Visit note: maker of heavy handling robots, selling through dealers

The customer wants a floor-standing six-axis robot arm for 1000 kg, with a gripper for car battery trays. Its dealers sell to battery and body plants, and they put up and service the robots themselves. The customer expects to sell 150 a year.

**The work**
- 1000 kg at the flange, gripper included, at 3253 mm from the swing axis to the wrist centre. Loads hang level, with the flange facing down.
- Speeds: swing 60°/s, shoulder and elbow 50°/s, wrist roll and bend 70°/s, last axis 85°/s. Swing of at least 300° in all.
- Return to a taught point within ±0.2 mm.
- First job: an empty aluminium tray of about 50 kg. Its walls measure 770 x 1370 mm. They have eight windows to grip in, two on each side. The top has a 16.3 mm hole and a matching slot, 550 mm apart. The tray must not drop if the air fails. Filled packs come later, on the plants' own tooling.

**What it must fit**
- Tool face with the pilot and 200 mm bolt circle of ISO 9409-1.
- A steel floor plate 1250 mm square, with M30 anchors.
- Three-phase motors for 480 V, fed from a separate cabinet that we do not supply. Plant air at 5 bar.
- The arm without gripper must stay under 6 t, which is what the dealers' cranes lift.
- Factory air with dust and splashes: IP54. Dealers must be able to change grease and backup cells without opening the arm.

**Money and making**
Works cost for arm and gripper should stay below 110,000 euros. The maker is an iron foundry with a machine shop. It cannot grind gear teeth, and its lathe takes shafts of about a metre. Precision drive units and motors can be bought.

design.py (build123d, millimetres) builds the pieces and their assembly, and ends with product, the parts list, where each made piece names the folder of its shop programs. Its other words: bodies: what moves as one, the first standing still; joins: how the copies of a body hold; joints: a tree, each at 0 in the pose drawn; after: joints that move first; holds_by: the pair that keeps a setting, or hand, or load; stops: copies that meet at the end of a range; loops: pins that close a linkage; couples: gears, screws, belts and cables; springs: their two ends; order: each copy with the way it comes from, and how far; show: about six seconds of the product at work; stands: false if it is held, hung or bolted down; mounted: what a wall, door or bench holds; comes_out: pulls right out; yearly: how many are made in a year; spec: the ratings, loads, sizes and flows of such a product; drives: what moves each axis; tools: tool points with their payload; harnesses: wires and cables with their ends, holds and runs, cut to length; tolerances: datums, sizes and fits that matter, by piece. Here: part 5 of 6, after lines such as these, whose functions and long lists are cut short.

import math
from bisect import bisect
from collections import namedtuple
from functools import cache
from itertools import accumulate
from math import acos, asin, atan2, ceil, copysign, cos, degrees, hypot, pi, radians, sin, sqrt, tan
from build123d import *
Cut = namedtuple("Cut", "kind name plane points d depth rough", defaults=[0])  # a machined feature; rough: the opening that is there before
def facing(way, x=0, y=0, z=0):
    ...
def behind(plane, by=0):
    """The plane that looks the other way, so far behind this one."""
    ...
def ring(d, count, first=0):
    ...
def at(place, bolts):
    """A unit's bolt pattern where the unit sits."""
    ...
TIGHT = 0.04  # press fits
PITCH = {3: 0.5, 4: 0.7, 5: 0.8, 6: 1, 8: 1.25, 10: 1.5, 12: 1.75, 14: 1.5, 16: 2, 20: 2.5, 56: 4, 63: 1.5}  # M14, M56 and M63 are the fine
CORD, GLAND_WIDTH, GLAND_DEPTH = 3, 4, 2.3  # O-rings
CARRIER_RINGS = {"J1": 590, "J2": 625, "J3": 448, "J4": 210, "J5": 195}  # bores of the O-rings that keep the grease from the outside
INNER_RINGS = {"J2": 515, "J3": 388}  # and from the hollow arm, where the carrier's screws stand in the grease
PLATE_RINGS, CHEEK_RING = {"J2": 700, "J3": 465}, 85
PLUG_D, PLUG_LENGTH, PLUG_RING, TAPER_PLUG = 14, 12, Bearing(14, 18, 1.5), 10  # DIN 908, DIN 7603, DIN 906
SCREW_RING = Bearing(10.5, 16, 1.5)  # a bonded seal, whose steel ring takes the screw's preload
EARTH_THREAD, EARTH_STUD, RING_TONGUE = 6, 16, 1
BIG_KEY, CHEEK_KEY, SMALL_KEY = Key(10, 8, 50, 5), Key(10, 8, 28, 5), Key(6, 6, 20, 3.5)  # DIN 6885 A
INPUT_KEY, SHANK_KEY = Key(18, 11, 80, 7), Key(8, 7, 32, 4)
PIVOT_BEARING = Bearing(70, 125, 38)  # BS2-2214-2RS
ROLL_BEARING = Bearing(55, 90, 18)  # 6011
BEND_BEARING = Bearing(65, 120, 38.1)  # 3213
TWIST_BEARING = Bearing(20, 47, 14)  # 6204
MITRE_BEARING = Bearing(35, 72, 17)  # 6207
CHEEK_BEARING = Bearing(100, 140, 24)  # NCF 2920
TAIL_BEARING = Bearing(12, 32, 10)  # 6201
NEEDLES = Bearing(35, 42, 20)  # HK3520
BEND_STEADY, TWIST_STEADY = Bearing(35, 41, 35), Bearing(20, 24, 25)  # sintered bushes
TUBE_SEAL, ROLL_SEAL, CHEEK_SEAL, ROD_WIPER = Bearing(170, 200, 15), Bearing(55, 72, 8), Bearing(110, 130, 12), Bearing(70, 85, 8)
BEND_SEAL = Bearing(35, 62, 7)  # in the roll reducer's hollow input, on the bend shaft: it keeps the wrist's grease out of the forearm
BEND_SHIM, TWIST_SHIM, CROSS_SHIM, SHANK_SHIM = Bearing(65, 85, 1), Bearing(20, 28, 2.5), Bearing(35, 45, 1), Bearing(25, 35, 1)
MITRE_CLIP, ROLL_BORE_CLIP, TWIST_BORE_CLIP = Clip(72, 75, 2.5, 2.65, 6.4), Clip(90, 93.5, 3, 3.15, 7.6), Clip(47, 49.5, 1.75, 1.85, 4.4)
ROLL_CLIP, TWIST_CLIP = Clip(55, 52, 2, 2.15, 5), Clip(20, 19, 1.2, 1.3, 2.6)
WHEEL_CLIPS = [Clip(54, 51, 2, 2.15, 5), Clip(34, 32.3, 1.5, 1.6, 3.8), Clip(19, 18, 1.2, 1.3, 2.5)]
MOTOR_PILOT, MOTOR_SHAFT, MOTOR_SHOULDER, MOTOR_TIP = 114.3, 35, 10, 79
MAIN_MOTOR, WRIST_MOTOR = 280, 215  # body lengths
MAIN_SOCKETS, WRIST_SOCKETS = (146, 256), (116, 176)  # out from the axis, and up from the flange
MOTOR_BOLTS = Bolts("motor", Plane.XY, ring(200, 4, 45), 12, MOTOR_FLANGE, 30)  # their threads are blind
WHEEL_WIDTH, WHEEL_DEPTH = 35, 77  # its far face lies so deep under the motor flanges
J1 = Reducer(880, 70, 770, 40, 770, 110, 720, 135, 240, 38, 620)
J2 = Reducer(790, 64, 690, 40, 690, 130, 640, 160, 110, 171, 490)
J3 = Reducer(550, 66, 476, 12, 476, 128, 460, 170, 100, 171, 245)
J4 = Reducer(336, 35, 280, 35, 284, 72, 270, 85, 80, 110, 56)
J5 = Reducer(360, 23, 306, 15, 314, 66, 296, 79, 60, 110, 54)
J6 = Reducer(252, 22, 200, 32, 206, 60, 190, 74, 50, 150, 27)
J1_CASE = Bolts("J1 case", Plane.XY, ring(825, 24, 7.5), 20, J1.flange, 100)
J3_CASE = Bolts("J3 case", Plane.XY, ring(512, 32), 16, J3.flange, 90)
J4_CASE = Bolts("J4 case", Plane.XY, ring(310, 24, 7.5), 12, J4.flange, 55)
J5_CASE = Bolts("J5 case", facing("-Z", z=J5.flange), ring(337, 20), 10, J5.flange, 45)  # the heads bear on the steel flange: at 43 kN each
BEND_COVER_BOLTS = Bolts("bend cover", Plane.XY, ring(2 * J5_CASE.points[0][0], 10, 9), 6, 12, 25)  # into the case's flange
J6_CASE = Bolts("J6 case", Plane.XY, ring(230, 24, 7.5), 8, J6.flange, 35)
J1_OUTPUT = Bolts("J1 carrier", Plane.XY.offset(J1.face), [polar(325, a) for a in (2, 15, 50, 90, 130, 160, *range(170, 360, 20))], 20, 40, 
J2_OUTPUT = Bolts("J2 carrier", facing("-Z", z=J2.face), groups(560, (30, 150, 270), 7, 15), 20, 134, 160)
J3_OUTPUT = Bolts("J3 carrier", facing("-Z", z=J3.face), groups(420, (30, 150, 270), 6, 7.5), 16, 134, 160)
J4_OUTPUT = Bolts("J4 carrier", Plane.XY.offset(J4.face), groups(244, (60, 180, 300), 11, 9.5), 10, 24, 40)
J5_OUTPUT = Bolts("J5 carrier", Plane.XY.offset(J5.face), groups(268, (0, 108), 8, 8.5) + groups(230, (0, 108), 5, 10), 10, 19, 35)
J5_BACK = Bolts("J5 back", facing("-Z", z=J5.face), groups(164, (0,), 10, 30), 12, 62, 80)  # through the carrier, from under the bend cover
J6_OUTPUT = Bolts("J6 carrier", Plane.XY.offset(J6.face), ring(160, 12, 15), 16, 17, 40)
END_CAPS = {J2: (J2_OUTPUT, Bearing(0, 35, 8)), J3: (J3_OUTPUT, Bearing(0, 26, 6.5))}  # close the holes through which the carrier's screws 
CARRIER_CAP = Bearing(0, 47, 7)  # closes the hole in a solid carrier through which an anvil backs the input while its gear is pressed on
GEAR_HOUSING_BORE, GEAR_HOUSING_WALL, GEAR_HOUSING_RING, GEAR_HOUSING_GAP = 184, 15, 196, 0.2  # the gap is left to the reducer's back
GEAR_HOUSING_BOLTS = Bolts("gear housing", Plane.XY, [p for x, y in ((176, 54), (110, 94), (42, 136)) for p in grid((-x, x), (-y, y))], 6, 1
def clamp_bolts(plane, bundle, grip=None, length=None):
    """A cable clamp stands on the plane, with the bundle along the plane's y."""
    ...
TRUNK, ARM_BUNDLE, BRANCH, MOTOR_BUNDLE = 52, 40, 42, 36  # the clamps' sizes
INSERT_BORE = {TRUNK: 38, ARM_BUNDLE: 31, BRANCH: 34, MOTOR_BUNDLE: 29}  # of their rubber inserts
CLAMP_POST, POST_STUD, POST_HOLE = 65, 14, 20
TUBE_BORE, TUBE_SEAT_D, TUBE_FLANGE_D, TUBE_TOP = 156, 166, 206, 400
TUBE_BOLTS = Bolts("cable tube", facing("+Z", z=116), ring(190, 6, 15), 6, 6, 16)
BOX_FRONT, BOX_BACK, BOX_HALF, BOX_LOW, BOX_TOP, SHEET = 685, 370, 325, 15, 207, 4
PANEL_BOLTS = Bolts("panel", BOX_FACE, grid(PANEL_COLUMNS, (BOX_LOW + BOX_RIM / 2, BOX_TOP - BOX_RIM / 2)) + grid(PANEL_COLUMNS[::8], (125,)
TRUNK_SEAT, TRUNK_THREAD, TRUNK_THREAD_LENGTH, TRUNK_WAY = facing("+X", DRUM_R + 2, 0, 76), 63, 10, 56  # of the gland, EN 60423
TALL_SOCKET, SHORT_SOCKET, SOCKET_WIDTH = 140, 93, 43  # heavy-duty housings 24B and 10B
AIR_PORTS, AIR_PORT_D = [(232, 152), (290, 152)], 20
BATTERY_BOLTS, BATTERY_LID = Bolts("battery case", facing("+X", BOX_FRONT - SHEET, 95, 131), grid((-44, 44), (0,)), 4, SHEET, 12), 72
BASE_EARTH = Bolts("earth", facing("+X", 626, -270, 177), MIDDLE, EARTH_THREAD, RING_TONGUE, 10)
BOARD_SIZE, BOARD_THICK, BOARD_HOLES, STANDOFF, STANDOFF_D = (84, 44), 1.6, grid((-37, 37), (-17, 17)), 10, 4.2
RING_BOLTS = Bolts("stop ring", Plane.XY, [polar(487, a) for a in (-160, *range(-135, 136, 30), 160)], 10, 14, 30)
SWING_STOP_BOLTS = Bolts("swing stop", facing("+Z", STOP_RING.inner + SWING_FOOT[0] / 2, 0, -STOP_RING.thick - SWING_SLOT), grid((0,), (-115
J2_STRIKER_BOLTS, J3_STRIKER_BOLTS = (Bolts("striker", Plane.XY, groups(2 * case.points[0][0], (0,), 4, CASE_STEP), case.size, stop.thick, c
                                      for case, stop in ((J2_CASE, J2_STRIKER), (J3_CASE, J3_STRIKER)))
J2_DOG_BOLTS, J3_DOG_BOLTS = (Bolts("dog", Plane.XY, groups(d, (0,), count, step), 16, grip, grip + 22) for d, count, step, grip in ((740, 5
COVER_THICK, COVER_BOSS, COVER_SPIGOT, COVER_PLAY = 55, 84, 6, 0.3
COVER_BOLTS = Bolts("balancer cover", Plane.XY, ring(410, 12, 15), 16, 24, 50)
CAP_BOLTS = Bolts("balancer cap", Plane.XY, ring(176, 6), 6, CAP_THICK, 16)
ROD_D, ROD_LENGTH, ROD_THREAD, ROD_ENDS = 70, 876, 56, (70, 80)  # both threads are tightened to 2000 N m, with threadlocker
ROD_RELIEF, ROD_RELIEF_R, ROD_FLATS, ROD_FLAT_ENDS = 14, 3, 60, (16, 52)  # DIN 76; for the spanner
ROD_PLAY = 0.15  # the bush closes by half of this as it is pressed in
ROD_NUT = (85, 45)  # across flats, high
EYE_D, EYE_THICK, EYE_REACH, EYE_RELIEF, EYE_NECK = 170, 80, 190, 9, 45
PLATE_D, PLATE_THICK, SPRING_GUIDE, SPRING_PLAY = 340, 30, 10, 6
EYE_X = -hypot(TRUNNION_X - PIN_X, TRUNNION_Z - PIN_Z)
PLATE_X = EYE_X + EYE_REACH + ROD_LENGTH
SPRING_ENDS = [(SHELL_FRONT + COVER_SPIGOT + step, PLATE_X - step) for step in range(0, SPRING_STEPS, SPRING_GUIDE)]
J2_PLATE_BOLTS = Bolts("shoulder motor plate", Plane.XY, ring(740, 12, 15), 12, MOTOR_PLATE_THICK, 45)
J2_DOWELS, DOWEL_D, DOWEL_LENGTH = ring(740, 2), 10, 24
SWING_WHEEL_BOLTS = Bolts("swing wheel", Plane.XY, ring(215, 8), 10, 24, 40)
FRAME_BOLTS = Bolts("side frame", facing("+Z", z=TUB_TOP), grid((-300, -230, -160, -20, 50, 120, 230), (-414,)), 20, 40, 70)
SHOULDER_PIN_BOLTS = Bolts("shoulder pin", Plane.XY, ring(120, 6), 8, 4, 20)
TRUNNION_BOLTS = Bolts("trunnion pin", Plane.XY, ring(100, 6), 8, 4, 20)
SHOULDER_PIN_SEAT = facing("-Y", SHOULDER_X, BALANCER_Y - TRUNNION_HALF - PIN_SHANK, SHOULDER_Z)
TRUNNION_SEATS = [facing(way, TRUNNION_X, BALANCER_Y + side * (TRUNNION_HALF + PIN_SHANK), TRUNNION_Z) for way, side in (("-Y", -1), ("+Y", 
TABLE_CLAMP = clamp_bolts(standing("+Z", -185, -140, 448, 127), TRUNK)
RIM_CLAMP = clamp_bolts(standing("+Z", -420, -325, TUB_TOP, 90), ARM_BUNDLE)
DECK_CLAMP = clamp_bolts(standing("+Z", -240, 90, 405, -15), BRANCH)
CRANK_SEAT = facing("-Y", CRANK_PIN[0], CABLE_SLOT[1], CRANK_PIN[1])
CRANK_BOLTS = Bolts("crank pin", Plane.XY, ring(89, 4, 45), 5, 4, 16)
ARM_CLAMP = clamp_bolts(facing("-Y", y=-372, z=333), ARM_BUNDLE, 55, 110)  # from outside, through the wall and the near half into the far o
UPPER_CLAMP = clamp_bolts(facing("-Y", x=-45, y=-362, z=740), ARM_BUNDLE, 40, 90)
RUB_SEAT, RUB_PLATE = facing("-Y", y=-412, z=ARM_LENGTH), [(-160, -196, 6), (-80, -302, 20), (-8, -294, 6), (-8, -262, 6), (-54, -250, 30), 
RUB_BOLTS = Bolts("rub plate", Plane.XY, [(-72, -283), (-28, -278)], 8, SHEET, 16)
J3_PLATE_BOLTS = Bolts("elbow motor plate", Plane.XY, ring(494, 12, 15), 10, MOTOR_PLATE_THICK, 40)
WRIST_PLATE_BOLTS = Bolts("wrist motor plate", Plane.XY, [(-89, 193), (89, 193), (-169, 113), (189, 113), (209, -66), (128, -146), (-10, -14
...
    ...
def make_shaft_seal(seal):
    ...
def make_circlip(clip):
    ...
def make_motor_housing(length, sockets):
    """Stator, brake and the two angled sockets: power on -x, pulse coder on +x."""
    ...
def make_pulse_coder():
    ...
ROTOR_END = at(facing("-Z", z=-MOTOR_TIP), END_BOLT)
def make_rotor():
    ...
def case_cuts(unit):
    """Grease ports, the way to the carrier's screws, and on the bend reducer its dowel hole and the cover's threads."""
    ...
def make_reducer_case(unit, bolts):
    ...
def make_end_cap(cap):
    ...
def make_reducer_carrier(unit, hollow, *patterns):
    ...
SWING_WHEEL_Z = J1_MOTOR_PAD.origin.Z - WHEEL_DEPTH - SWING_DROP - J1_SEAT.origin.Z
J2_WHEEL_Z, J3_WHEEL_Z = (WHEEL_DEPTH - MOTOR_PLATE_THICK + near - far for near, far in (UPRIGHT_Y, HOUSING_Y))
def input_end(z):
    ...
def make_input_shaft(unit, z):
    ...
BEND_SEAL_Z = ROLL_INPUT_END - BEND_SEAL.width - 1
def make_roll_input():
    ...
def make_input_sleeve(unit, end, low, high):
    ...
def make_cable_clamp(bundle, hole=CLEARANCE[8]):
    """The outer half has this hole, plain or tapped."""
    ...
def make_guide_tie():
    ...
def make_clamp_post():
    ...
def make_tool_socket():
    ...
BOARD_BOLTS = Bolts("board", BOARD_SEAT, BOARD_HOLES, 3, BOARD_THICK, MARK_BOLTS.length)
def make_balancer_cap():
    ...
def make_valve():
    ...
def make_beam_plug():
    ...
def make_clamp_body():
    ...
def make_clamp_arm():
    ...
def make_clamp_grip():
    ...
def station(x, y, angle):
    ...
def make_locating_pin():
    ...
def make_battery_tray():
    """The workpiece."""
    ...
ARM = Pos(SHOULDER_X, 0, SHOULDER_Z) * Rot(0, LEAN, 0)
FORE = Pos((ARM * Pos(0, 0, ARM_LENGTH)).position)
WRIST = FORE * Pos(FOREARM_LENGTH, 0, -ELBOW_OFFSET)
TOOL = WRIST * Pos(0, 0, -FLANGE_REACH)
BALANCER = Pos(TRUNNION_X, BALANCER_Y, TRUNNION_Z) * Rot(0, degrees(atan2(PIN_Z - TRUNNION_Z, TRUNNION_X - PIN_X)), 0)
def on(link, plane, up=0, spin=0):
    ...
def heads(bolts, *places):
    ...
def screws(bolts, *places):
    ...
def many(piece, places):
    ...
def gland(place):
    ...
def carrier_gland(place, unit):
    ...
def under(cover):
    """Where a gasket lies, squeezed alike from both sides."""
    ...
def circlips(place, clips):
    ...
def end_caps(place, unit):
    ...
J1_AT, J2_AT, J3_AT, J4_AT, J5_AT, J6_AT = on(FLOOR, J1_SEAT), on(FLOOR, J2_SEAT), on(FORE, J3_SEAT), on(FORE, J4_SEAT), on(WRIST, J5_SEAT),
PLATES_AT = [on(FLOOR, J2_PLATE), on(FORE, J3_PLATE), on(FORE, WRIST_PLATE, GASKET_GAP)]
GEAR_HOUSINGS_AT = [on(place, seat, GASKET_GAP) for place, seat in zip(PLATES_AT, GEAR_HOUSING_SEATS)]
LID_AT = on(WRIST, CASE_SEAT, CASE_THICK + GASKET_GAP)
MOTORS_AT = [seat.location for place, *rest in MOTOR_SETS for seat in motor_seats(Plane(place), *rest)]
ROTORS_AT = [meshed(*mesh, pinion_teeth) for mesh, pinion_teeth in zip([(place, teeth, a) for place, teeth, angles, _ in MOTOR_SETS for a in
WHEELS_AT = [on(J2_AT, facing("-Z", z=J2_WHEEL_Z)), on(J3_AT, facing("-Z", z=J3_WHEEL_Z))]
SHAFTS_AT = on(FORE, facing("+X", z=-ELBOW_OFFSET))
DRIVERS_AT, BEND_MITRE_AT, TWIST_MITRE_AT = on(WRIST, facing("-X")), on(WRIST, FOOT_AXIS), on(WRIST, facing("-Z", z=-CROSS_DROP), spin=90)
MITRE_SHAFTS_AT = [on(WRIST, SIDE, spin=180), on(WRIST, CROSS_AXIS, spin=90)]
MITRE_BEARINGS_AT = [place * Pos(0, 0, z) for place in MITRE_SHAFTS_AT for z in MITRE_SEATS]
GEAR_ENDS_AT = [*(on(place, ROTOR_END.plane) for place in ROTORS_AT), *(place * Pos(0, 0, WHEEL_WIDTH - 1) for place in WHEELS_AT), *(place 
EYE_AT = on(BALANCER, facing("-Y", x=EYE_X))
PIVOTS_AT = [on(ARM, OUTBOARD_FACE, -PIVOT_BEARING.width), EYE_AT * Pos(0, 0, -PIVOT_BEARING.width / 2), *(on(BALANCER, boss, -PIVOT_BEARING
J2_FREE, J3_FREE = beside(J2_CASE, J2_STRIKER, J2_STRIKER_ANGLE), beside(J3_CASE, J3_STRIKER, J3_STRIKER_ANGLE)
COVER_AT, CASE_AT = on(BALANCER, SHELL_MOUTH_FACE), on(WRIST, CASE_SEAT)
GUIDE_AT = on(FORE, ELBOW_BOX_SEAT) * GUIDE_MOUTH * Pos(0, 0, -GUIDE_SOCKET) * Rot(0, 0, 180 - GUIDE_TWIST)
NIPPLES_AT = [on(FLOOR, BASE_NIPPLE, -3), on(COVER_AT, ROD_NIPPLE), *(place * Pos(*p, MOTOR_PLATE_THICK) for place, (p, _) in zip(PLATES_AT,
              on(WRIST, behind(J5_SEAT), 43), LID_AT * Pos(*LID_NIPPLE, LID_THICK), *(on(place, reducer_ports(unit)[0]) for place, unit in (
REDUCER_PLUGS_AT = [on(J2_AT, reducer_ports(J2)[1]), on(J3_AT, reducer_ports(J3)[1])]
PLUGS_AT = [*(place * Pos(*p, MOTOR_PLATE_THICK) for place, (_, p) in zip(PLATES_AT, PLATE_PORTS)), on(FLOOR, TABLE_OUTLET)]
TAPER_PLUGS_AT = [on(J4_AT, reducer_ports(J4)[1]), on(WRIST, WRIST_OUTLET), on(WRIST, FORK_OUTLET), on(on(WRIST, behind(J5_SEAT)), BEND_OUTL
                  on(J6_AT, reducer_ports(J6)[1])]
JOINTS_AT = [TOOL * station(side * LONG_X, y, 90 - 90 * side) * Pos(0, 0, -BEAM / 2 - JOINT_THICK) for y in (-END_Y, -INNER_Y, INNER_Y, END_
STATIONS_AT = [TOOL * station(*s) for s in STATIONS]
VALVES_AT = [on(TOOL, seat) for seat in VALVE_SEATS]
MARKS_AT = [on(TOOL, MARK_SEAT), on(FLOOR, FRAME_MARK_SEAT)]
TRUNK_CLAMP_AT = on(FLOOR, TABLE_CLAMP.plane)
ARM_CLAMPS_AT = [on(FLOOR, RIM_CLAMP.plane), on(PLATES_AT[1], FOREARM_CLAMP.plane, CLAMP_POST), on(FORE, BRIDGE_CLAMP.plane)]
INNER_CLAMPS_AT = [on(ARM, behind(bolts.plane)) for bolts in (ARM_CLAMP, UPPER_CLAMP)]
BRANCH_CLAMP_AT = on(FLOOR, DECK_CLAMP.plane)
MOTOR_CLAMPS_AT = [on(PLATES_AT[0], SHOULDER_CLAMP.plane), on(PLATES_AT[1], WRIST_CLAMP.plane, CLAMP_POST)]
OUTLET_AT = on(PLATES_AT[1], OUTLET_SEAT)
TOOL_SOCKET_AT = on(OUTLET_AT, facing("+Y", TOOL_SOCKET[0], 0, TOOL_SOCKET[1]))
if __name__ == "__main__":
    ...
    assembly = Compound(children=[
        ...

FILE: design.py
        J2_AT * make_input_shaft(J2, J2_WHEEL_Z),  # J2 reducer input-1
        *screws(J2_FREE, J2_AT),  # J2 case screw
        *screws(J2_OUTPUT, J2_AT),  # J2 carrier screw
        gland(J2_AT) * make_o_ring(J2.spigot_d),  # J2 case O-ring-1
        carrier_gland(J2_AT, J2) * make_o_ring(CARRIER_RINGS["J2"]),  # J2 carrier O-ring-1
        carrier_gland(J2_AT, J2) * make_o_ring(INNER_RINGS["J2"]),  # J2 inner O-ring-1
        gland(PLATES_AT[0]) * make_o_ring(PLATE_RINGS["J2"]),  # J2 plate O-ring-1
        PLATES_AT[0] * make_shoulder_motor_plate(),  # Shoulder motor plate-1
        *screws(J2_PLATE_BOLTS, PLATES_AT[0]),  # Shoulder plate screw
        GEAR_HOUSINGS_AT[0] * make_shoulder_housing(),  # Shoulder gear housing-1
        GEAR_HOUSINGS_AT[1] * make_elbow_housing(),  # Elbow gear housing-1
        *many(make_housing_gasket(), map(under, GEAR_HOUSINGS_AT)),  # Gear housing gasket
        *many(make_o_ring(GEAR_HOUSING_RING), [gland(place * Pos(0, 0, length + GEAR_HOUSING_GAP / 2)) for place, length in zip(GEAR_HOUSINGS_AT, GEAR_HOUSING_LENGTHS)]),  # Gear housing O-ring
        *screws(GEAR_HOUSING_BOLTS, *GEAR_HOUSINGS_AT),  # Gear housing screw
        *end_caps(J2_AT, J2),  # J2 end cap
        *end_caps(J3_AT, J3),  # J3 end cap

        *many(make_end_cap(CARRIER_CAP), [place * Pos(0, 0, unit.face) for place, unit in ((J2_AT, J2), (J3_AT, J3), (J6_AT, J6))]),  # Carrier end cap
        *many(make_input_wheel(), WHEELS_AT),  # Input wheel
        *many(make_motor_housing(MAIN_MOTOR, MAIN_SOCKETS), MOTORS_AT[:6]),  # Main motor
        *many(make_rotor(), ROTORS_AT[:6]),  # Main rotor
        *many(make_pulse_coder(), [place * Pos(0, 0, MAIN_MOTOR) for place in MOTORS_AT[:6]]),  # Main encoder
        *many(make_motor_housing(WRIST_MOTOR, WRIST_SOCKETS), MOTORS_AT[6:]),  # Wrist motor
        *many(make_rotor(), ROTORS_AT[6:]),  # Wrist rotor
        *many(make_pulse_coder(), [place * Pos(0, 0, WRIST_MOTOR) for place in MOTORS_AT[6:]]),  # Wrist encoder
        *screws(MOTOR_BOLTS, *MOTORS_AT),  # Motor screw
        *many(make_o_ring(MOTOR_PILOT), map(gland, MOTORS_AT)),  # Motor O-ring
        *many(make_swing_pinion(), ROTORS_AT[:2]),  # Swing pinion
        *many(make_main_pinion(), ROTORS_AT[2:6]),  # Main pinion
        ROTORS_AT[6] * make_roll_pinion(),  # Roll pinion-1
        ROTORS_AT[7] * make_bend_pinion(),  # Bend pinion-1
        ROTORS_AT[8] * make_twist_pinion(),  # Twist pinion-1
        *many(make_end_washer(), [place * Pos(0, 0, 1) for place in (*GEAR_ENDS_AT[:9], *GEAR_ENDS_AT[11:])]),  # End washer
        *many(make_hub_washer(), [place * Pos(0, 0, WHEEL_WIDTH) for place in WHEELS_AT]),  # Hub washer
        *screws(END_BOLT, *GEAR_ENDS_AT),  # End screw
        ARM * make_lower_arm(),  # Lower arm-1
        on(ARM, RUB_SEAT) * make_rub_plate(),  # Rub plate-1
        *screws(RUB_BOLTS, on(ARM, RUB_SEAT)),  # Rub plate screw
        *many(make_outer_ring(PIVOT_BEARING), PIVOTS_AT),  # Pivot bearing outer ring
        *many(make_inner_ring(PIVOT_BEARING), PIVOTS_AT),  # Pivot bearing inner ring
        SHOULDER_PIN_SEAT.location * make_shoulder_pin(),  # Shoulder pin-1
        *many(make_trunnion_pin(), [seat.location for seat in TRUNNION_SEATS]),  # Trunnion pin
        *screws(SHOULDER_PIN_BOLTS, SHOULDER_PIN_SEAT.location),  # Shoulder pin screw
        *screws(TRUNNION_BOLTS, *(seat.location for seat in TRUNNION_SEATS)),  # Trunnion screw
        on(ARM, CRANK_SEAT) * make_crank_pin(),  # Rod pin-1
        *screws(CRANK_BOLTS, on(ARM, CRANK_SEAT)),  # Rod pin screw
        BALANCER * make_balancer_shell(),  # Balancer shell-1
        COVER_AT * make_balancer_cover(),  # Balancer cover-1
        *screws(COVER_BOLTS, COVER_AT),  # Balancer cover screw
        COVER_AT * make_rod_bush(),  # Rod bush-1
        COVER_AT * Pos(0, 0, COVER_BOSS - ROD_WIPER.width) * make_shaft_seal(ROD_WIPER._replace(bore=ROD_D - 2 * ROD_PLAY)),  # Rod wiper-1
        on(BALANCER, SHELL_END_FACE) * make_balancer_cap(),  # Balancer cap-1
        *screws(CAP_BOLTS, on(BALANCER, SHELL_END_FACE)),  # Cap screw
        EYE_AT * make_rod_eye(),  # Rod eye-1
        on(BALANCER, ALONG_X, EYE_X + EYE_REACH) * make_balancer_rod(),  # Balancer rod-1
        on(BALANCER, ALONG_X, PLATE_X) * make_spring_plate(),  # Thrust plate-1
        on(BALANCER, ALONG_X, PLATE_X + PLATE_THICK) * make_nut(ROD_THREAD, *ROD_NUT),  # Rod nut-1
        on(BALANCER, ALONG_X, SPRING_ENDS[0][0]) * make_outer_spring(),  # Outer spring-1
        on(BALANCER, ALONG_X, SPRING_ENDS[1][0]) * make_inner_spring(),  # Inner spring-1
        on(BALANCER, ALONG_X, SPRING_ENDS[2][0]) * make_core_spring(),  # Core spring-1
        J3_AT * make_reducer_case(J3, J3_CASE),  # J3 reducer case-1
        J3_AT * make_reducer_carrier(J3, False, J3_OUTPUT),  # J3 reducer carrier-1
        J3_AT * make_input_shaft(J3, J3_WHEEL_Z),  # J3 reducer input-1
        *screws(J3_FREE, J3_AT),  # J3 case screw
        *screws(J3_OUTPUT, J3_AT),  # J3 carrier screw
        gland(J3_AT) * make_o_ring(J3.spigot_d),  # J3 case O-ring-1
        carrier_gland(J3_AT, J3) * make_o_ring(CARRIER_RINGS["J3"]),  # J3 carrier O-ring-1
        carrier_gland(J3_AT, J3) * make_o_ring(INNER_RINGS["J3"]),  # J3 inner O-ring-1
        gland(PLATES_AT[1]) * make_o_ring(PLATE_RINGS["J3"]),  # J3 plate O-ring-1
        FORE * make_forearm(),  # Forearm-1
        PLATES_AT[1] * make_elbow_motor_plate(),  # Elbow motor plate-1
        *screws(J3_PLATE_BOLTS, PLATES_AT[1]),  # Elbow plate screw
        on(FORE, STOP_BLOCK_SEAT) * make_elbow_stop(),  # Elbow stop-1
        *screws(STOP_BLOCK_BOLTS, on(FORE, STOP_BLOCK_SEAT)),  # Elbow stop screw
        on(FORE, ELBOW_BOX_SEAT) * make_elbow_box(),  # Elbow box-1
        *many(make_limiter(), [on(FORE, ELBOW_BOX_SEAT) * Pos(*p) for p in ELBOW_BOX_BOLTS.points]),  # Screw sleeve
        *screws(ELBOW_BOX_BOLTS, on(FORE, ELBOW_BOX_SEAT)),  # Elbow box screw
        GUIDE_AT * make_cable_guide(),  # Cable guide-1
        GUIDE_AT * Pos(0, 0, GUIDE_SOCKET + 9) * Rot(0, 0, 160) * make_guide_tie(),  # Guide tie-1
        under(PLATES_AT[2]) * make_wrist_gasket(),  # Wrist plate gasket-1
        PLATES_AT[2] * make_wrist_motor_plate(),  # Wrist motor plate-1
        *screws(WRIST_PLATE_BOLTS, PLATES_AT[2]),  # Wrist plate screw
        on(PLATES_AT[2], TAIL_SEAT) * make_outer_ring(TAIL_BEARING),  # Tail bearing outer ring-1
        on(PLATES_AT[2], TAIL_SEAT) * make_inner_ring(TAIL_BEARING),  # Tail bearing inner ring-1
        SHAFTS_AT * make_roll_shaft(),  # Roll shaft-1
        SHAFTS_AT * make_bend_shaft(),  # Bend shaft-1
        SHAFTS_AT * make_twist_shaft(),  # Twist shaft-1
        SHAFTS_AT * make_roll_wheel(),  # Roll wheel-1
        SHAFTS_AT * make_bend_wheel(),  # Bend wheel-1
        SHAFTS_AT * make_twist_wheel(),  # Twist wheel-1
        *circlips(SHAFTS_AT, SHAFT_CLIPS[0][:1]),  # Roll wheel circlip
        *circlips(SHAFTS_AT, SHAFT_CLIPS[0][1:]),  # Roll shaft circlip
        *circlips(SHAFTS_AT, [(ROLL_BORE_CLIP, ROLL_BEARING_X[0], -1)]),  # Roll bore circlip
        *circlips(SHAFTS_AT, SHAFT_CLIPS[1]),  # Bend wheel circlip
        *circlips(SHAFTS_AT, SHAFT_CLIPS[2][:2]),  # Twist wheel circlip
        *circlips(SHAFTS_AT, SHAFT_CLIPS[2][2:]),  # Twist shaft circlip
        *circlips(DRIVERS_AT, [BEND_DRIVER_CLIP]),  # Twist bore circlip
        on(SHAFTS_AT, TWIST_KEY) * make_key(SMALL_KEY),  # Shaft key-1
        *many(make_key(SHANK_KEY), [on(BEND_MITRE_AT, BEND_MITRE_KEY), on(TWIST_MITRE_AT, TWIST_MITRE_KEY)]),  # Shank key
        SHAFTS_AT * Pos(0, 0, NEEDLE_SEAT[2] - NEEDLES.width) * make_needle_bearing(NEEDLES),  # Bend needle bearing-1
        *many(make_steady_bush(BEND_STEADY), [SHAFTS_AT * Pos(0, 0, x) for x in BEND_STEADY_X]),  # Bend steady bush
        *many(make_steady_bush(TWIST_STEADY), [SHAFTS_AT * Pos(0, 0, x) for x in TWIST_STEADY_X]),  # Twist steady bush
        SHAFTS_AT * Pos(0, 0, ROLL_BEARING_X[0]) * make_outer_ring(ROLL_BEARING),  # Roll bearing outer ring-1
        SHAFTS_AT * Pos(0, 0, ROLL_BEARING_X[0]) * make_inner_ring(ROLL_BEARING),  # Roll bearing inner ring-1
        on(FORE, ROLL_SEAL_SEAT, -ROLL_SEAL_DEPTH) * make_shaft_seal(ROLL_SEAL),  # Roll shaft seal-1
        J4_AT * make_reducer_case(J4, J4_CASE),  # J4 reducer case-1
        J4_AT * make_reducer_carrier(J4, True, J4_OUTPUT),  # J4 reducer carrier-1
        J4_AT * make_roll_input(),  # J4 reducer input-1
        J4_AT * Pos(0, 0, BEND_SEAL_Z) * make_shaft_seal(BEND_SEAL._replace(d=BEND_SEAL.d + TIGHT)),  # Bend shaft seal-1
        *screws(J4_CASE, J4_AT),  # J4 case screw
        *screws(J4_OUTPUT, J4_AT),  # J4 carrier screw
        gland(J4_AT) * make_o_ring(J4.spigot_d),  # J4 case O-ring-1
        carrier_gland(J4_AT, J4) * make_o_ring(CARRIER_RINGS["J4"]),  # J4 carrier O-ring-1
        WRIST * make_wrist_body(),  # Wrist body-1
        on(WRIST, TAB_SEAT) * make_index_tab(),  # Index tab-1
        *screws(TAB_BOLTS, on(WRIST, TAB_SEAT)),  # Tab screw
        DRIVERS_AT * make_bend_driver(),  # Bend drive gear-1
        DRIVERS_AT * make_twist_driver(),  # Twist drive gear-1
        on(SHAFTS_AT, TIP_BOLT.plane, 1) * make_tip_washer(),  # Tip washer-1
        *screws(TIP_BOLT, SHAFTS_AT),  # Tip screw
        DRIVERS_AT * Pos(0, 0, BEND_DRIVER_SEAT[1]) * make_flat_ring(BEND_SHIM),  # Bend shim-1
        DRIVERS_AT * Pos(0, 0, TWIST_DRIVER_SEAT[2]) * make_flat_ring(TWIST_SHIM),  # Twist shim-1
        *many(make_flat_ring(CROSS_SHIM), [place * Pos(0, 0, MITRE_SHAFT_SEAT[1]) for place in MITRE_SHAFTS_AT]),  # Cross shaft shim
        *many(make_flat_ring(SHANK_SHIM), [BEND_MITRE_AT * Pos(0, 0, BEND_MITRE_SEAT[1]), TWIST_MITRE_AT * Pos(0, 0, TWIST_MITRE_SEAT[1])]),  # Shank shim
        DRIVERS_AT * make_bearing_sleeve(),  # Bearing sleeve-1
        DRIVERS_AT * Pos(0, 0, BEND_SEAT) * make_outer_ring(BEND_BEARING),  # Bend bearing outer ring-1
        DRIVERS_AT * Pos(0, 0, BEND_SEAT) * make_inner_ring(BEND_BEARING),  # Bend bearing inner ring-1
        DRIVERS_AT * Pos(0, 0, TWIST_SEAT) * make_outer_ring(TWIST_BEARING),  # Twist bearing outer ring-1
        DRIVERS_AT * Pos(0, 0, TWIST_SEAT) * make_inner_ring(TWIST_BEARING),  # Twist bearing inner ring-1
        BEND_MITRE_AT * make_bend_mitre(),  # Bend mitre gear-1
        TWIST_MITRE_AT * make_twist_mitre(),  # Twist mitre gear-1
        *many(make_mitre_shaft(), MITRE_SHAFTS_AT),  # Mitre gear shaft
        *many(make_outer_ring(MITRE_BEARING), MITRE_BEARINGS_AT),  # Mitre bearing outer ring
        *many(make_inner_ring(MITRE_BEARING), MITRE_BEARINGS_AT),  # Mitre bearing inner ring
        *many(make_bearing_spacer(), MITRE_SHAFTS_AT),  # Bearing spacer
        *many(make_circlip(MITRE_CLIP), [place * Pos(0, 0, CHEEK_HUB) for place in MITRE_SHAFTS_AT]),  # Circlip
        *many(make_key(CHEEK_KEY), [on(place, MITRE_SHAFT_KEY) for place in MITRE_SHAFTS_AT]),  # Cheek key
        *many(make_cheek_wheel(), MITRE_SHAFTS_AT),  # Cheek wheel
        WRIST * make_wrist_fork(),  # Wrist fork-1
        on(WRIST, NAMEPLATE_SEAT) * make_nameplate(),  # Nameplate-1
        J5_AT * make_reducer_case(J5, J5_CASE),  # J5 reducer case-1
        J5_AT * make_reducer_carrier(J5, True, J5_OUTPUT, J5_BACK),  # J5 reducer carrier-1
        J5_AT * make_input_sleeve(J5, J5.face, J5.face - SHANK_LENGTH - 3, J5.face),  # J5 reducer input-1
        *screws(J5_CASE, J5_AT),  # J5 case screw
        *screws(J5_OUTPUT, J5_AT),  # J5 carrier screw
        *screws(J5_BACK, J5_AT),  # J5 back screw
        gland(on(WRIST, CHEEK_FACE)) * make_o_ring(J5.body_d),  # J5 case O-ring-1
        carrier_gland(J5_AT, J5) * make_o_ring(CARRIER_RINGS["J5"]),  # J5 carrier O-ring-1
        gland(J5_AT) * make_o_ring(J5.spigot_d),  # J5 cover O-ring-1
        on(WRIST, behind(J5_SEAT)) * make_bend_cover(),  # Bend cover-1
        *screws(BEND_COVER_BOLTS, on(WRIST, behind(J5_SEAT))),  # Bend cover screw
        gland(on(WRIST, CROSS_MOUTH)) * make_o_ring(CHEEK_RING),  # Cheek O-ring-1
        CASE_AT * make_gear_case(),  # Cheek case-1
        *many(make_dowel(CASE_DOWEL), [CASE_AT * Pos(*p, CASE_DOWEL_OUT - DOWEL_LENGTH) for p in CASE_DOWELS]),  # Cheek dowel
        on(CASE_AT, CHEEK_SEAL_SEAT) * make_shaft_seal(CHEEK_SEAL),  # Cheek seal-1
        *many(make_flat_ring(SCREW_RING), heads(CASE_BOLTS, CASE_AT)),  # Screw sealing ring
        *screws(CASE_BOLTS, on(WRIST, CASE_SEAT, SCREW_RING.width)),  # Cheek case screw
        on(WRIST, NOSE_FACE, -CHEEK_BEARING.width) * make_outer_ring(CHEEK_BEARING),  # Cheek bearing outer ring-1
        on(WRIST, NOSE_FACE, -CHEEK_BEARING.width) * make_inner_ring(CHEEK_BEARING),  # Cheek bearing inner ring-1
        under(LID_AT) * make_cheek_gasket(),  # Cheek gasket-1
        LID_AT * make_gear_cover(),  # Cheek cover-1
        *screws(LID_BOLTS, LID_AT),  # Cheek cover screw
        J6_AT * make_reducer_case(J6, J6_CASE),  # J6 reducer case-1
        J6_AT * make_reducer_carrier(J6, False, J6_OUTPUT),  # J6 reducer carrier-1
        J6_AT * Rot(0, 0, 90) * make_input_sleeve(J6, J6.face - 28, -J6.spigot, SHANK_LENGTH + 3 - J6.spigot),  # J6 reducer input-1
        *screws(J6_CASE, J6_AT),  # J6 case screw
        *screws(J6_OUTPUT, J6_AT),  # J6 carrier screw
        gland(J6_AT) * make_o_ring(J6.spigot_d),  # J6 case O-ring-1
        TOOL * make_tool_flange(),  # Tool flange-1
        *many(make_index_mark(), MARKS_AT),  # Index mark
        *screws(MARK_BOLTS, *MARKS_AT),  # Mark screw
        *many(make_grease_nipple_nipple(), NIPPLES_AT),  # Grease nipple
        *many(make_flat_ring(PLUG_RING), PLUGS_AT),  # Plug sealing ring
        *many(make_screw_plug(), [place * Pos(0, 0, PLUG_RING.width) for place in PLUGS_AT]),  # Drain plug
        *many(make_taper_plug(), TAPER_PLUGS_AT),  # Wrist plug
        *many(make_taper_plug(), REDUCER_PLUGS_AT),  # Reducer plug
        TRUNK_CLAMP_AT * make_cable_clamp(TRUNK),  # Trunk clamp-1
        *screws(TABLE_CLAMP),  # Trunk clamp screw
        *many(make_cable_clamp(ARM_BUNDLE), ARM_CLAMPS_AT),  # Bundle clamp
        *screws(clamp_bolts(Plane.XY, ARM_BUNDLE), *ARM_CLAMPS_AT),  # Bundle clamp screw
        *many(make_cable_clamp(ARM_BUNDLE, 8), INNER_CLAMPS_AT),  # Inner clamp
        *screws(ARM_CLAMP, ARM),  # Lower clamp screw
        *screws(UPPER_CLAMP, ARM),  # Upper clamp screw
        BRANCH_CLAMP_AT * make_cable_clamp(BRANCH),  # Branch clamp-1
        *screws(DECK_CLAMP),  # Branch clamp screw
        *many(make_cable_clamp(MOTOR_BUNDLE), MOTOR_CLAMPS_AT),  # Motor clamp
        *screws(clamp_bolts(Plane.XY, MOTOR_BUNDLE), *MOTOR_CLAMPS_AT),  # Motor clamp screw
        *many(make_clamp_post(), [on(PLATES_AT[1], bolts.plane) * Pos(*p) for bolts in (FOREARM_CLAMP, WRIST_CLAMP) for p in bolts.points]),  # Clamp post
        OUTLET_AT * make_outlet_bracket(),  # Outlet bracket-1
        *screws(OUTLET_BOLTS, OUTLET_AT),  # Outlet screw
        TOOL_SOCKET_AT * make_tool_socket(),  # Tool socket-1
        TOOL_SOCKET_AT * Pos(0, 0, -SHEET - 3) * make_nut(TOOL_SOCKET_D, 19, 3),  # Socket nut-1
        TOOL * Pos(0, 0, ADAPTER_Z) * make_adapter_plate(),  # Adapter plate-1
        *screws(TOOL_BOLTS, TOOL),  # Tool screw
        *many(make_valve(), VALVES_AT),  # Valve
        *screws(VALVE_BOLTS, *VALVES_AT),  # Valve screw
        *many(make_dowel(TOOL_DOWEL), [TOOL * Pos(*p, -DOWEL_LENGTH / 2) for p in ring(TOOL_CIRCLE, 2)]),  # Tool dowel
        *many(make_cross_beam(), [TOOL * station(0, y, 0) for y in (-END_Y, -INNER_Y, INNER_Y, END_Y)]),  # Cross beam
        *screws(ADAPTER_BOLTS, TOOL),  # Adapter screw
        *many(make_long_beam(), [TOOL * station(x, 0, 90) for x in (LONG_X, -LONG_X)]),  # Long beam
        *many(make_beam_plug(), [on(TOOL, facing(way, x, y, BEAM_Z)) for way, y in (("-Y", -LONG_BEAM / 2), ("+Y", LONG_BEAM / 2)) for x in (LONG_X, -LONG_X)]),  # Beam plug
        *many(make_lower_joint_plate(), JOINTS_AT),  # Lower joint plate
        *many(make_locating_pin(), [place * Pos(LOCATOR_X) for place in JOINTS_AT[2:6:2]]),  # Locating pin
        *many(make_upper_joint_plate(), [place * Pos(0, 0, BEAM + JOINT_THICK) for place in JOINTS_AT]),  # Upper joint plate
        *screws(JOINT_BOLTS, *JOINTS_AT),  # Joint screw
        *many(make_clamp_bracket(), STATIONS_AT),  # Clamp bracket
        *screws(BRACKET_BOLTS, *STATIONS_AT),  # Bracket screw
        *many(make_clamp_body(), STATIONS_AT),  # Power clamp body
        *many(make_clamp_arm(), STATIONS_AT),  # Power clamp arm
        *many(make_clamp_grip(), STATIONS_AT),  # Power clamp grip
        *screws(POWER_CLAMP_BOLTS, *STATIONS_AT),  # Power clamp screw
        TOOL * make_battery_tray(),  # Tray-1
    ])


# ---------------------------------------------------------------- the product
YELLOW, BLACK, STEEL, BLACKENED, SILVER = "#f9cf00 paint", "#262325 paint", "bright steel", "blackened steel", "anodised aluminium"

IRON, GEAR_STEEL, STOP_STEEL, PLATE_STEEL, ALLOY_STEEL, ALUMINIUM = "ductile iron", "case-hardening steel 16MnCr5", "structural steel S355", "mild steel S235", "alloy steel 42CrMo4", "aluminium 6061-T6"
MADE = [
    ("Base", "base", IRON, BLACK), ("Cable tube", "cable_tube", "steel C45", STEEL), ("Panel gasket", "panel_gasket", "rubber NBR", "black rubber"), ("Connector panel", "panel", PLATE_STEEL, BLACK),
    ("Backup board", "battery_board", "FR4", "green plastic"), ("Stop ring", "stop_ring", PLATE_STEEL, YELLOW), ("Swing stop", "swing_stop", STOP_STEEL, BLACKENED),
    ("Swing wheel", "swing_wheel", ALLOY_STEEL, STEEL), ("Turntable", "turntable", IRON, YELLOW), ("Side frame", "side_frame", IRON, YELLOW),
    ("Shoulder motor plate", "shoulder_motor_plate", PLATE_STEEL, YELLOW), ("Elbow motor plate", "elbow_motor_plate", PLATE_STEEL, YELLOW), ("Wrist motor plate", "wrist_motor_plate", PLATE_STEEL, YELLOW),
    *((name, name.lower().replace(" ", "_"), ALLOY_STEEL, STEEL) for name in ("Input wheel", "Main pinion", "Roll pinion", "Bend pinion", "Twist pinion", "Roll wheel", "Bend wheel", "Twist wheel", "Cheek wheel")),
    ("End washer", "end_washer", "steel C45", BLACKENED), ("Lower arm", "lower_arm", IRON, YELLOW),
    ("Shoulder pin", "shoulder_pin", ALLOY_STEEL, BLACKENED), ("Trunnion pin", "trunnion_pin", ALLOY_STEEL, BLACKENED), ("Rod pin", "crank_pin", ALLOY_STEEL, BLACKENED),
    ("Balancer shell", "balancer_shell", IRON, YELLOW), ("Balancer cover", "balancer_cover", IRON, YELLOW), ("Rod bush", "rod_bush", "phosphor bronze", "bronze"),
    ("Balancer cap", "balancer_cap", PLATE_STEEL, BLACK), ("Rod eye", "rod_eye", "structural steel S355", BLACKENED), ("Balancer rod", "balancer_rod", ALLOY_STEEL, "chrome"),
    ("Thrust plate", "spring_plate", "structural steel S355", BLACKENED), ("Outer spring", "outer_spring", "spring steel", BLACK), ("Inner spring", "inner_spring", "spring steel", BLACK),
    ("Forearm", "forearm", IRON, YELLOW), ("Elbow stop", "elbow_stop", "steel C45", BLACK), ("Elbow box", "elbow_box", "PA12", "#2b282b plastic"), ("Cable guide", "cable_guide", "PVC", "#2b282b plastic"),
    ("Roll shaft", "roll_shaft", ALLOY_STEEL, STEEL), ("Bend shaft", "bend_shaft", ALLOY_STEEL, STEEL), ("Twist shaft", "twist_shaft", ALLOY_STEEL, STEEL),
    ("Tip washer", "tip_washer", "steel C45", BLACKENED), *((f"{name} gear housing", f"{name.lower()}_housing", "aluminium A356", "aluminium") for name in ("Shoulder", "Elbow")),
    ("Wrist body", "wrist_body", IRON, YELLOW), ("Index tab", "index_tab", ALUMINIUM, YELLOW), ("Bearing sleeve", "bearing_sleeve", PLATE_STEEL, STEEL), ("Bearing spacer", "bearing_spacer", PLATE_STEEL, STEEL),
    ("Bend drive gear", "bend_driver", GEAR_STEEL, STEEL), ("Twist drive gear", "twist_driver", GEAR_STEEL, STEEL), ("Bend mitre gear", "bend_mitre", GEAR_STEEL, STEEL),
    ("Twist mitre gear", "twist_mitre", GEAR_STEEL, STEEL), ("Mitre gear shaft", "mitre_shaft", GEAR_STEEL, STEEL),
    ("Wrist fork", "wrist_fork", IRON, YELLOW), ("Bend cover", "bend_cover", "aluminium A356", YELLOW), ("Cheek case", "gear_case", IRON, YELLOW), ("Cheek cover", "gear_cover", ALUMINIUM, YELLOW),
    ("Tool flange", "tool_flange", "steel C45", BLACK), ("Adapter plate", "adapter_plate", ALUMINIUM, SILVER),
    ("Cross beam", "cross_beam", "aluminium 6063-T6", SILVER), ("Long beam", "long_beam", "aluminium 6063-T6", SILVER),
    ("Lower joint plate", "lower_joint_plate", ALUMINIUM, SILVER), ("Upper joint plate", "upper_joint_plate", ALUMINIUM, SILVER), ("Clamp bracket", "clamp_bracket", "aluminium A356", "#3a2a9c paint"),
    ("Outlet bracket", "outlet_bracket", PLATE_STEEL, BLACK), ("Gear housing gasket", "housing_gasket", "rubber NBR", "black rubber"),
    ("Wrist plate gasket", "wrist_gasket", "rubber NBR", "black rubber"), ("Cheek gasket", "cheek_gasket", "rubber NBR", "black rubber"),
    ("Swing pinion", "swing_pinion", ALLOY_STEEL, STEEL), ("Hub washer", "hub_washer", "steel C45", BLACKENED), ("Tube guard", "tube_guard", "acetal (POM)", "black plastic"),
    *((name, name.lower().replace(" ", "_"), STOP_STEEL, BLACKENED) for name in ("Shoulder striker", "Shoulder dog", "Elbow striker", "Elbow dog")), ("Crush pad", "crush_pad", "aluminium 5052-H32", "aluminium"),
    ("Rub plate", "rub_plate", PLATE_STEEL, "#5d5558 paint"), ("Nameplate", "nameplate", "aluminium 5052-H32", "#857b7c paint"), ("Index mark", "index_mark", PLATE_STEEL, "#4a4547 paint"),
    ("Core spring", "core_spring", "spring steel", BLACK), ("Swing pad", "swing_pad", "aluminium 5052-H32", "aluminium"), ("Port label", "port_label", "aluminium 5052-H32", SILVER),
]
REDUCERS = {"J1": (J1, J1_CASE, J1_OUTPUT), "J2": (J2, J2_FREE, J2_OUTPUT), "J3": (J3, J3_FREE, J3_OUTPUT), "J4": (J4, J4_CASE, J4_OUTPUT), "J5": (J5, J5_CASE, J5_OUTPUT), "J6": (J6, J6_CASE, J6_OUTPUT)}
SCREWS = {  # the pattern, and how often it stands; class 12.9, and all but the earth screw are set with threadlocker
    **{f"{axis} {side} screw": (bolts, 1) for axis, (_, *patterns) in REDUCERS.items() for side, bolts in zip(("case", "carrier"), patterns)},
    "Panel screw": (PANEL_BOLTS, 1), "Socket screw": (socket_bolts(TALL_SOCKET), len(SOCKETS)), "Holder screw": (BATTERY_BOLTS, 1), "Board screw": (BOARD_BOLTS, 1),
    "Ring screw": (RING_BOLTS, 1), "Swing stop screw": (SWING_STOP_BOLTS, 1), "Swing wheel screw": (SWING_WHEEL_BOLTS, 1), "Frame screw": (FRAME_BOLTS, 1),
    "Shoulder plate screw": (J2_PLATE_BOLTS, 1), "Elbow plate screw": (J3_PLATE_BOLTS, 1), "Wrist plate screw": (WRIST_PLATE_BOLTS, 1), "Motor screw": (MOTOR_BOLTS, len(MOTORS_AT)),
    "End screw": (END_BOLT, len(GEAR_ENDS_AT)), "Shoulder pin screw": (SHOULDER_PIN_BOLTS, 1), "Trunnion screw": (TRUNNION_BOLTS, 2), "Rod pin screw": (CRANK_BOLTS, 1),
    "Balancer cover screw": (COVER_BOLTS, 1), "Cap screw": (CAP_BOLTS, 1), "Elbow stop screw": (STOP_BLOCK_BOLTS, 1), "Elbow box screw": (ELBOW_BOX_BOLTS, 1), "Tab screw": (TAB_BOLTS, 1),
    "Cheek case screw": (CASE_BOLTS, 1), "Cheek cover screw": (LID_BOLTS, 1), "Trunk clamp screw": (TABLE_CLAMP, 1), "Bundle clamp screw": (RIM_CLAMP, 3), "Lower clamp screw": (ARM_CLAMP, 1),
    "Upper clamp screw": (UPPER_CLAMP, 1), "Branch clamp screw": (DECK_CLAMP, 1), "Motor clamp screw": (WRIST_CLAMP, 2), "Outlet screw": (OUTLET_BOLTS, 1),
    "Tool screw": (TOOL_BOLTS, 1), "Valve screw": (VALVE_BOLTS, 2), "Adapter screw": (ADAPTER_BOLTS, 1), "Joint screw": (JOINT_BOLTS, len(JOINTS_AT)),
    "Bracket screw": (BRACKET_BOLTS, len(STATIONS)), "Power clamp screw": (POWER_CLAMP_BOLTS, len(STATIONS)),
    "Tube screw": (TUBE_BOLTS, 1), "Earth screw": (BASE_EARTH, 1), "J5 back screw": (J5_BACK, 1), "Rub plate screw": (RUB_BOLTS, 1), "Mark screw": (MARK_BOLTS, len(MARKS_AT)),
    "Tip screw": (TIP_BOLT, 1), "Bend cover screw": (BEND_COVER_BOLTS, 1), "Gear housing screw": (GEAR_HOUSING_BOLTS, 2),
    "Shoulder striker screw": (J2_STRIKER_BOLTS, 1), "Elbow striker screw": (J3_STRIKER_BOLTS, 1), "Shoulder dog screw": (J2_DOG_BOLTS, 2), "Elbow dog screw": (J3_DOG_BOLTS, 1),
}
FACE_RINGS = {"carrier": CARRIER_RINGS, "inner": INNER_RINGS, "plate": PLATE_RINGS}
BEARINGS = {"Pivot": (PIVOT_BEARING, "sealed spherical roller bearing BS2-2214-2RS", 1800), "Roll": (ROLL_BEARING, "ball bearing 6011", 390), "Bend": (BEND_BEARING, "double-row angular contact bearing 3213", 1750),
            "Twist": (TWIST_BEARING, "ball bearing 6204-2RS", 110), "Mitre": (MITRE_BEARING, "ball bearing 6207", 290), "Cheek": (CHEEK_BEARING, "full complement cylindrical roller bearing NCF 2920", 1140),
            "Tail": (TAIL_BEARING, "ball bearing 6201-2RS", 37)}
CLIPS = {"Circlip": MITRE_CLIP, "Roll bore circlip": ROLL_BORE_CLIP, "Twist bore circlip": TWIST_BORE_CLIP, "Roll shaft circlip": ROLL_CLIP, "Twist shaft circlip": TWIST_CLIP,
         **{f"{name} wheel circlip": clip for name, clip in zip(("Roll", "Bend", "Twist"), WHEEL_CLIPS)}}


def threads(*cuts):
    return [{"male": False, "d": cut.d, "pitch": PITCH[cut.d], "from": tuple(cut.plane.from_local_coords((*p, 0))), "to": tuple(cut.plane.from_local_coords((*p, -cut.depth)))}
            for cut in cuts if cut.kind == "tap" for p in cut.points]


def thread(male, d, pitch, low, high):
    return {"male": male, "d": d, "pitch": pitch, "from": [0, 0, low], "to": [0, 0, high]}


def bought(name, material, finish, grams, tapping=()):
    return {"bought": name, "material": material, "finish": finish, "grams": grams, **({"threads": tapping} if tapping else {})}


def reducer_pieces(axis, unit, output):
    name = f"two-stage cycloidal reducer {unit.d} mm, {unit.ratio}:1, with main bearings and lip seal"
    inputs = {"J1": at(Plane.XY.offset(SWING_WHEEL_Z), SWING_WHEEL_BOLTS), "J2": input_end(J2_WHEEL_Z), "J3": input_end(J3_WHEEL_Z)}
    return {f"{axis} reducer case": bought(name, "alloy steel", BLACK, 240 * unit.kg, threads(*case_cuts(unit))),
            f"{axis} reducer carrier": bought(name, "alloy steel", BLACK, 720 * unit.kg, threads(tapped(output)) if output.plane.z_dir.Z > 0 else ()),
            f"{axis} reducer input": bought(name, "alloy steel", STEEL, 40 * unit.kg, threads(tapped(inputs[axis])) if axis in inputs else ())}


def motor_pieces(kind, name, kg):
    return {f"{kind} motor": bought(name, "steel", BLACK, 1000 * (kg - 11)), f"{kind} rotor": bought(name, "steel", STEEL, 10000, threads(tapped(ROTOR_END))), f"{kind} encoder": bought(name, "PBT-GF30", "#b5122b plastic", 1000)}


POWER_CLAMP = "pneumatic power clamp, 50 mm air cylinder, toggle locked, with hand lever, 160 N m at 5 bar"
PIECES = {
    **{name: {"folder": folder, "material": material, "finish": finish} for name, folder, material, finish in MADE},
    **{name: {"bought": f"ISO4762 M{bolts.size}x{bolts.length}", "finish": BLACKENED} for name, (bolts, _) in SCREWS.items()},
    **{name: piece for axis, (unit, _, output) in REDUCERS.items() for name, piece in reducer_pieces(axis, unit, output).items()},
    **motor_pieces("Main", "AC servo motor 480 V 7.5 kW, 53 N m continuous at stall, 3500 rpm, with spring brake and absolute encoder", 42),
    **motor_pieces("Wrist", "AC servo motor 480 V 5 kW, 35 N m continuous at stall, 4000 rpm, with spring brake and absolute encoder", 31),
    **{f"{name} bearing {side} ring": bought(f"{kind}, {size.bore} x {size.d} x {size.width}", "bearing steel", STEEL, share * grams) for name, (size, kind, grams) in BEARINGS.items() for side, share in (("outer", 0.7), ("inner", 0.3))},
    **{f"{name} O-ring": {"bought": f"ORING {d}x{CORD}"} for name, d in [("Motor", MOTOR_PILOT), ("J5 case", J5.body_d), ("J5 cover", J5.spigot_d), ("Tube", TUBE_SEAT_D), ("Cheek", CHEEK_RING), ("Gear housing", GEAR_HOUSING_RING),
                                                                         *((f"{axis} case", unit.spigot_d) for axis, (unit, *_) in REDUCERS.items() if axis != "J5"),
                                                                         *((f"{axis} {place}", d) for place, rings in FACE_RINGS.items() for axis, d in rings.items())]},
    "Plug sealing ring": bought("flat sealing ring DIN 7603 14 x 18 x 1.5, copper, for M14", "copper, annealed", "copper", 1),
    "Screw sealing ring": bought("bonded seal for M10, 10.7 x 16 x 1.5, steel with an NBR lip", "steel", "zinc steel", 1),
    **{f"{name} plug": bought("taper screw plug DIN 906 M14x1.5, steel, hexagon socket 7", PLATE_STEEL, finish, 9, [thread(True, PLUG_D, PITCH[PLUG_D], -TAPER_PLUG, 0)])
       for name, finish in (("Wrist", "zinc steel"), ("Reducer", BLACKENED))},
    **{f"{axis} end cap": bought(f"rubber-covered sealing end cap {cap.d} x {cap.width}, nbr", "rubber", "black rubber", round(cap.d ** 2 / 100)) for axis, (_, cap) in zip(("J2", "J3"), END_CAPS.values())},
    "Carrier end cap": bought(f"rubber-covered sealing end cap {CARRIER_CAP.d} x {CARRIER_CAP.width}, nbr", "rubber", "black rubber", 20),
    "Drain plug": bought("screw plug DIN908 M14x1.5, steel, hexagon socket 6", PLATE_STEEL, "zinc steel", 18, [thread(True, PLUG_D, PITCH[PLUG_D], -PLUG_LENGTH, 0)]),
    "Screw sleeve": bought(f"flanged compression limiter for M6, {LIMITER_D} x {ELBOW_FLANGE}, flange {LIMITER_FLANGE}", "steel", BLACKENED, 4),
    "Cable gland": bought("brass cable gland M63 x 1.5 with O-ring, cable 34 to 45 mm, IP68", "brass", "nickel", 430, [thread(True, TRUNK_THREAD, PITCH[TRUNK_THREAD], -TRUNK_THREAD_LENGTH, 0)]),
    "Guide tie": {**bought("nylon strap with a ratchet head, 4.8 wide, closed round 70", "PA6", "#6b676b plastic", 2), "flexible": True},
    "Earth stud": {"bought": f"STUD M{EARTH_THREAD}x{EARTH_STUD}"}, "Earth nut": {"bought": f"ISO4032 M{EARTH_THREAD}"},
    "Bend needle bearing": bought("drawn cup needle bearing HK3520, 35 x 42 x 20, sealed", "bearing steel", STEEL, 44),
    **{f"{name} steady bush": bought(f"oil-filled sintered bronze bush {size.bore} x {size.d} x {size.width}", "sintered bronze", "bronze", grams) for name, size, grams in (("Bend", BEND_STEADY, 82), ("Twist", TWIST_STEADY, 23))},
    "Tube seal": bought("rotary shaft seal 170 x 200 x 15, type A, nbr", "rubber", "black rubber", 190),
    "Roll shaft seal": bought("rotary shaft seal 55 x 72 x 8, type A, nbr", "rubber", "black rubber", 30),
    "Bend shaft seal": bought("rotary shaft seal 35 x 62 x 7, type A, nbr", "rubber", "black rubber", 28),
    **{f"{name} shim": bought(f"pack of shim rings {size.bore} x {size.d}, {size.width} thick, steel, DIN 988", "steel", STEEL, round(0.0062 * (size.d ** 2 - size.bore ** 2) * size.width, 1))
       for name, size in (("Bend", BEND_SHIM), ("Twist", TWIST_SHIM), ("Cross shaft", CROSS_SHIM), ("Shank", SHANK_SHIM))},
    "Cheek seal": bought("rotary shaft seal 110 x 130 x 12, type A, nbr", "rubber", "black rubber", 75),
    "Rod wiper": bought("press-in rod wiper seal 70 x 85 x 8, nbr", "rubber", "black rubber", 35),
    **{name: {**bought(f"{'bore circlip DIN 472' if clip.groove > clip.size else 'shaft circlip DIN 471'} {clip.size} x {clip.thick}, groove {clip.groove} x {clip.slot}", "spring steel", BLACKENED,
                       round(0.02 * clip.size * clip.thick * clip.width, 1)), "flexible": True} for name, clip in CLIPS.items()},
    "Shank key": bought("parallel key DIN6885 A 8 x 7 x 32, steel C45", "steel C45", STEEL, 13), "Cheek dowel": {"bought": f"ISO2338 {CASE_DOWEL}x{DOWEL_LENGTH}"},
    "Shaft key": bought("parallel key DIN6885 A 6 x 6 x 20, steel C45", "steel C45", STEEL, 5), "Cheek key": bought("parallel key DIN6885 A 10 x 8 x 28, steel C45", "steel C45", STEEL, 16),
    "Dowel": {"bought": f"ISO2338 {DOWEL_D}x{DOWEL_LENGTH}"}, "Tool dowel": {"bought": f"ISO2338 {TOOL_DOWEL}x{DOWEL_LENGTH}"}, "Standoff": {"bought": f"STANDOFF M3x{STANDOFF}"},
    "Rod nut": bought("hexagon nut ISO 8673 M56x4, class 10", "steel", BLACKENED, 1420, [thread(False, ROD_THREAD, PITCH[ROD_THREAD], 0, ROD_NUT[1])]),
    "Grease nipple": bought("grease nipple M6, DIN 71412 A, straight", "zinc steel", "zinc steel", 3, [thread(True, 6, 1, -5.5, 0)]),
    "Power socket": bought("heavy-duty connector, bulkhead housing 24B with gasket and crimp insert, IP65, 690 V 40 A", "aluminium", "#b9b5b8 paint", 330),
    "Signal socket": bought("heavy-duty connector, bulkhead housing 10B with gasket and 42-pin crimp insert, IP65, 250 V 10 A", "aluminium", "#b9b5b8 paint", 210),
    "Air port": bought("bulkhead push-in fitting for 10 mm hose, M20x1.5", "brass", "nickel", 55, [thread(True, AIR_PORT_D, 1.5, -20, 0)]),
    "Port nut": bought("hex lock nut M20x1.5, 24 across flats, 3 high", "brass", "nickel", 5, [thread(False, AIR_PORT_D, 1.5, 0, 3)]),
    "Tool socket": bought("panel socket M12, A-coded, 5 pins, IEC 61076-2-101, M16x1.5", "brass", "nickel", 18, [thread(True, TOOL_SOCKET_D, 1.5, -12, 0)]),
    "Socket nut": bought("hex lock nut M16x1.5, 19 across flats, 3 high", "brass", "nickel", 3, [thread(False, TOOL_SOCKET_D, 1.5, 0, 3)]),
    "Battery case": bought("panel battery holder with sealed front lid, flange gasket and brass inserts, IP54, 4 x D alkaline cells, 6 V", "ABS", "black plastic", 680, threads(tapped(BATTERY_BOLTS._replace(plane=Plane.XY)))),
    **{f"{name} clamp": bought(f"two-part cable clamp block for {d} mm, with a rubber insert for {INSERT_BORE[d]} mm and cover plate", "PP", "black plastic", 3 * d) for name, d in (("Trunk", TRUNK), ("Bundle", ARM_BUNDLE), ("Branch", BRANCH), ("Motor", MOTOR_BUNDLE))},
    "Clamp post": bought(f"hexagon spacer M8 x {CLAMP_POST}, male and female", "steel", "zinc steel", 70, [thread(True, 8, PITCH[8], -POST_STUD, 0), thread(False, 8, PITCH[8], CLAMP_POST - POST_HOLE, CLAMP_POST)]),
    "Inner clamp": bought(f"two-part cable clamp block for {ARM_BUNDLE} mm, with a rubber insert for {INSERT_BORE[ARM_BUNDLE]} mm, the outer half tapped M8", "aluminium", SILVER, 6 * ARM_BUNDLE,
                          threads(Cut("tap", "clamp", Plane.XY.offset(ARM_BUNDLE + 16), ARM_CLAMP.points, 8, ARM_BUNDLE / 2 + 8))),
    "Valve": bought("valve terminal 24 V, IO-Link class B, with a bistable 5/2 solenoid valve, four pairs of 4 mm push-in ports, four M8 sensor inputs and a link to a second terminal", "aluminium", SILVER, 900),
    "Locating pin": bought("hardened locating pin 16 x 24 with a tapered nose, hexagon socket and M8 shank", "steel", STEEL, 33, [thread(True, LOCATOR_SHANK[0], PITCH[LOCATOR_SHANK[0]], 0, LOCATOR_SHANK[1])]),
    "Beam plug": bought("ribbed end plug for octagonal gripper tube 70", "LDPE", "#d5d3e2 plastic", 22),
    "Power clamp body": bought(POWER_CLAMP, "aluminium", "#d3cacb paint", 3300, threads(tapped(POWER_CLAMP_BOLTS))),
    "Power clamp arm": bought(POWER_CLAMP, "steel", "#bdb2b2 paint", 1100), "Power clamp grip": bought(POWER_CLAMP, "PVC", "#d4102a plastic", 15),
    "Tray": {**bought("aluminium tray of a car's traction pack, empty", "aluminium", "#a59fa6 paint", 48000), "prop": True},
}
PIECES["Balancer rod"]["threads"] = [thread(True, ROD_THREAD, PITCH[ROD_THREAD], *ends) for ends in ((-ROD_ENDS[0], -ROD_RELIEF), (ROD_LENGTH + ROD_RELIEF, ROD_LENGTH + ROD_ENDS[1]))]
PIECES["Rod eye"]["threads"] = threads(*EYE_CUTS)
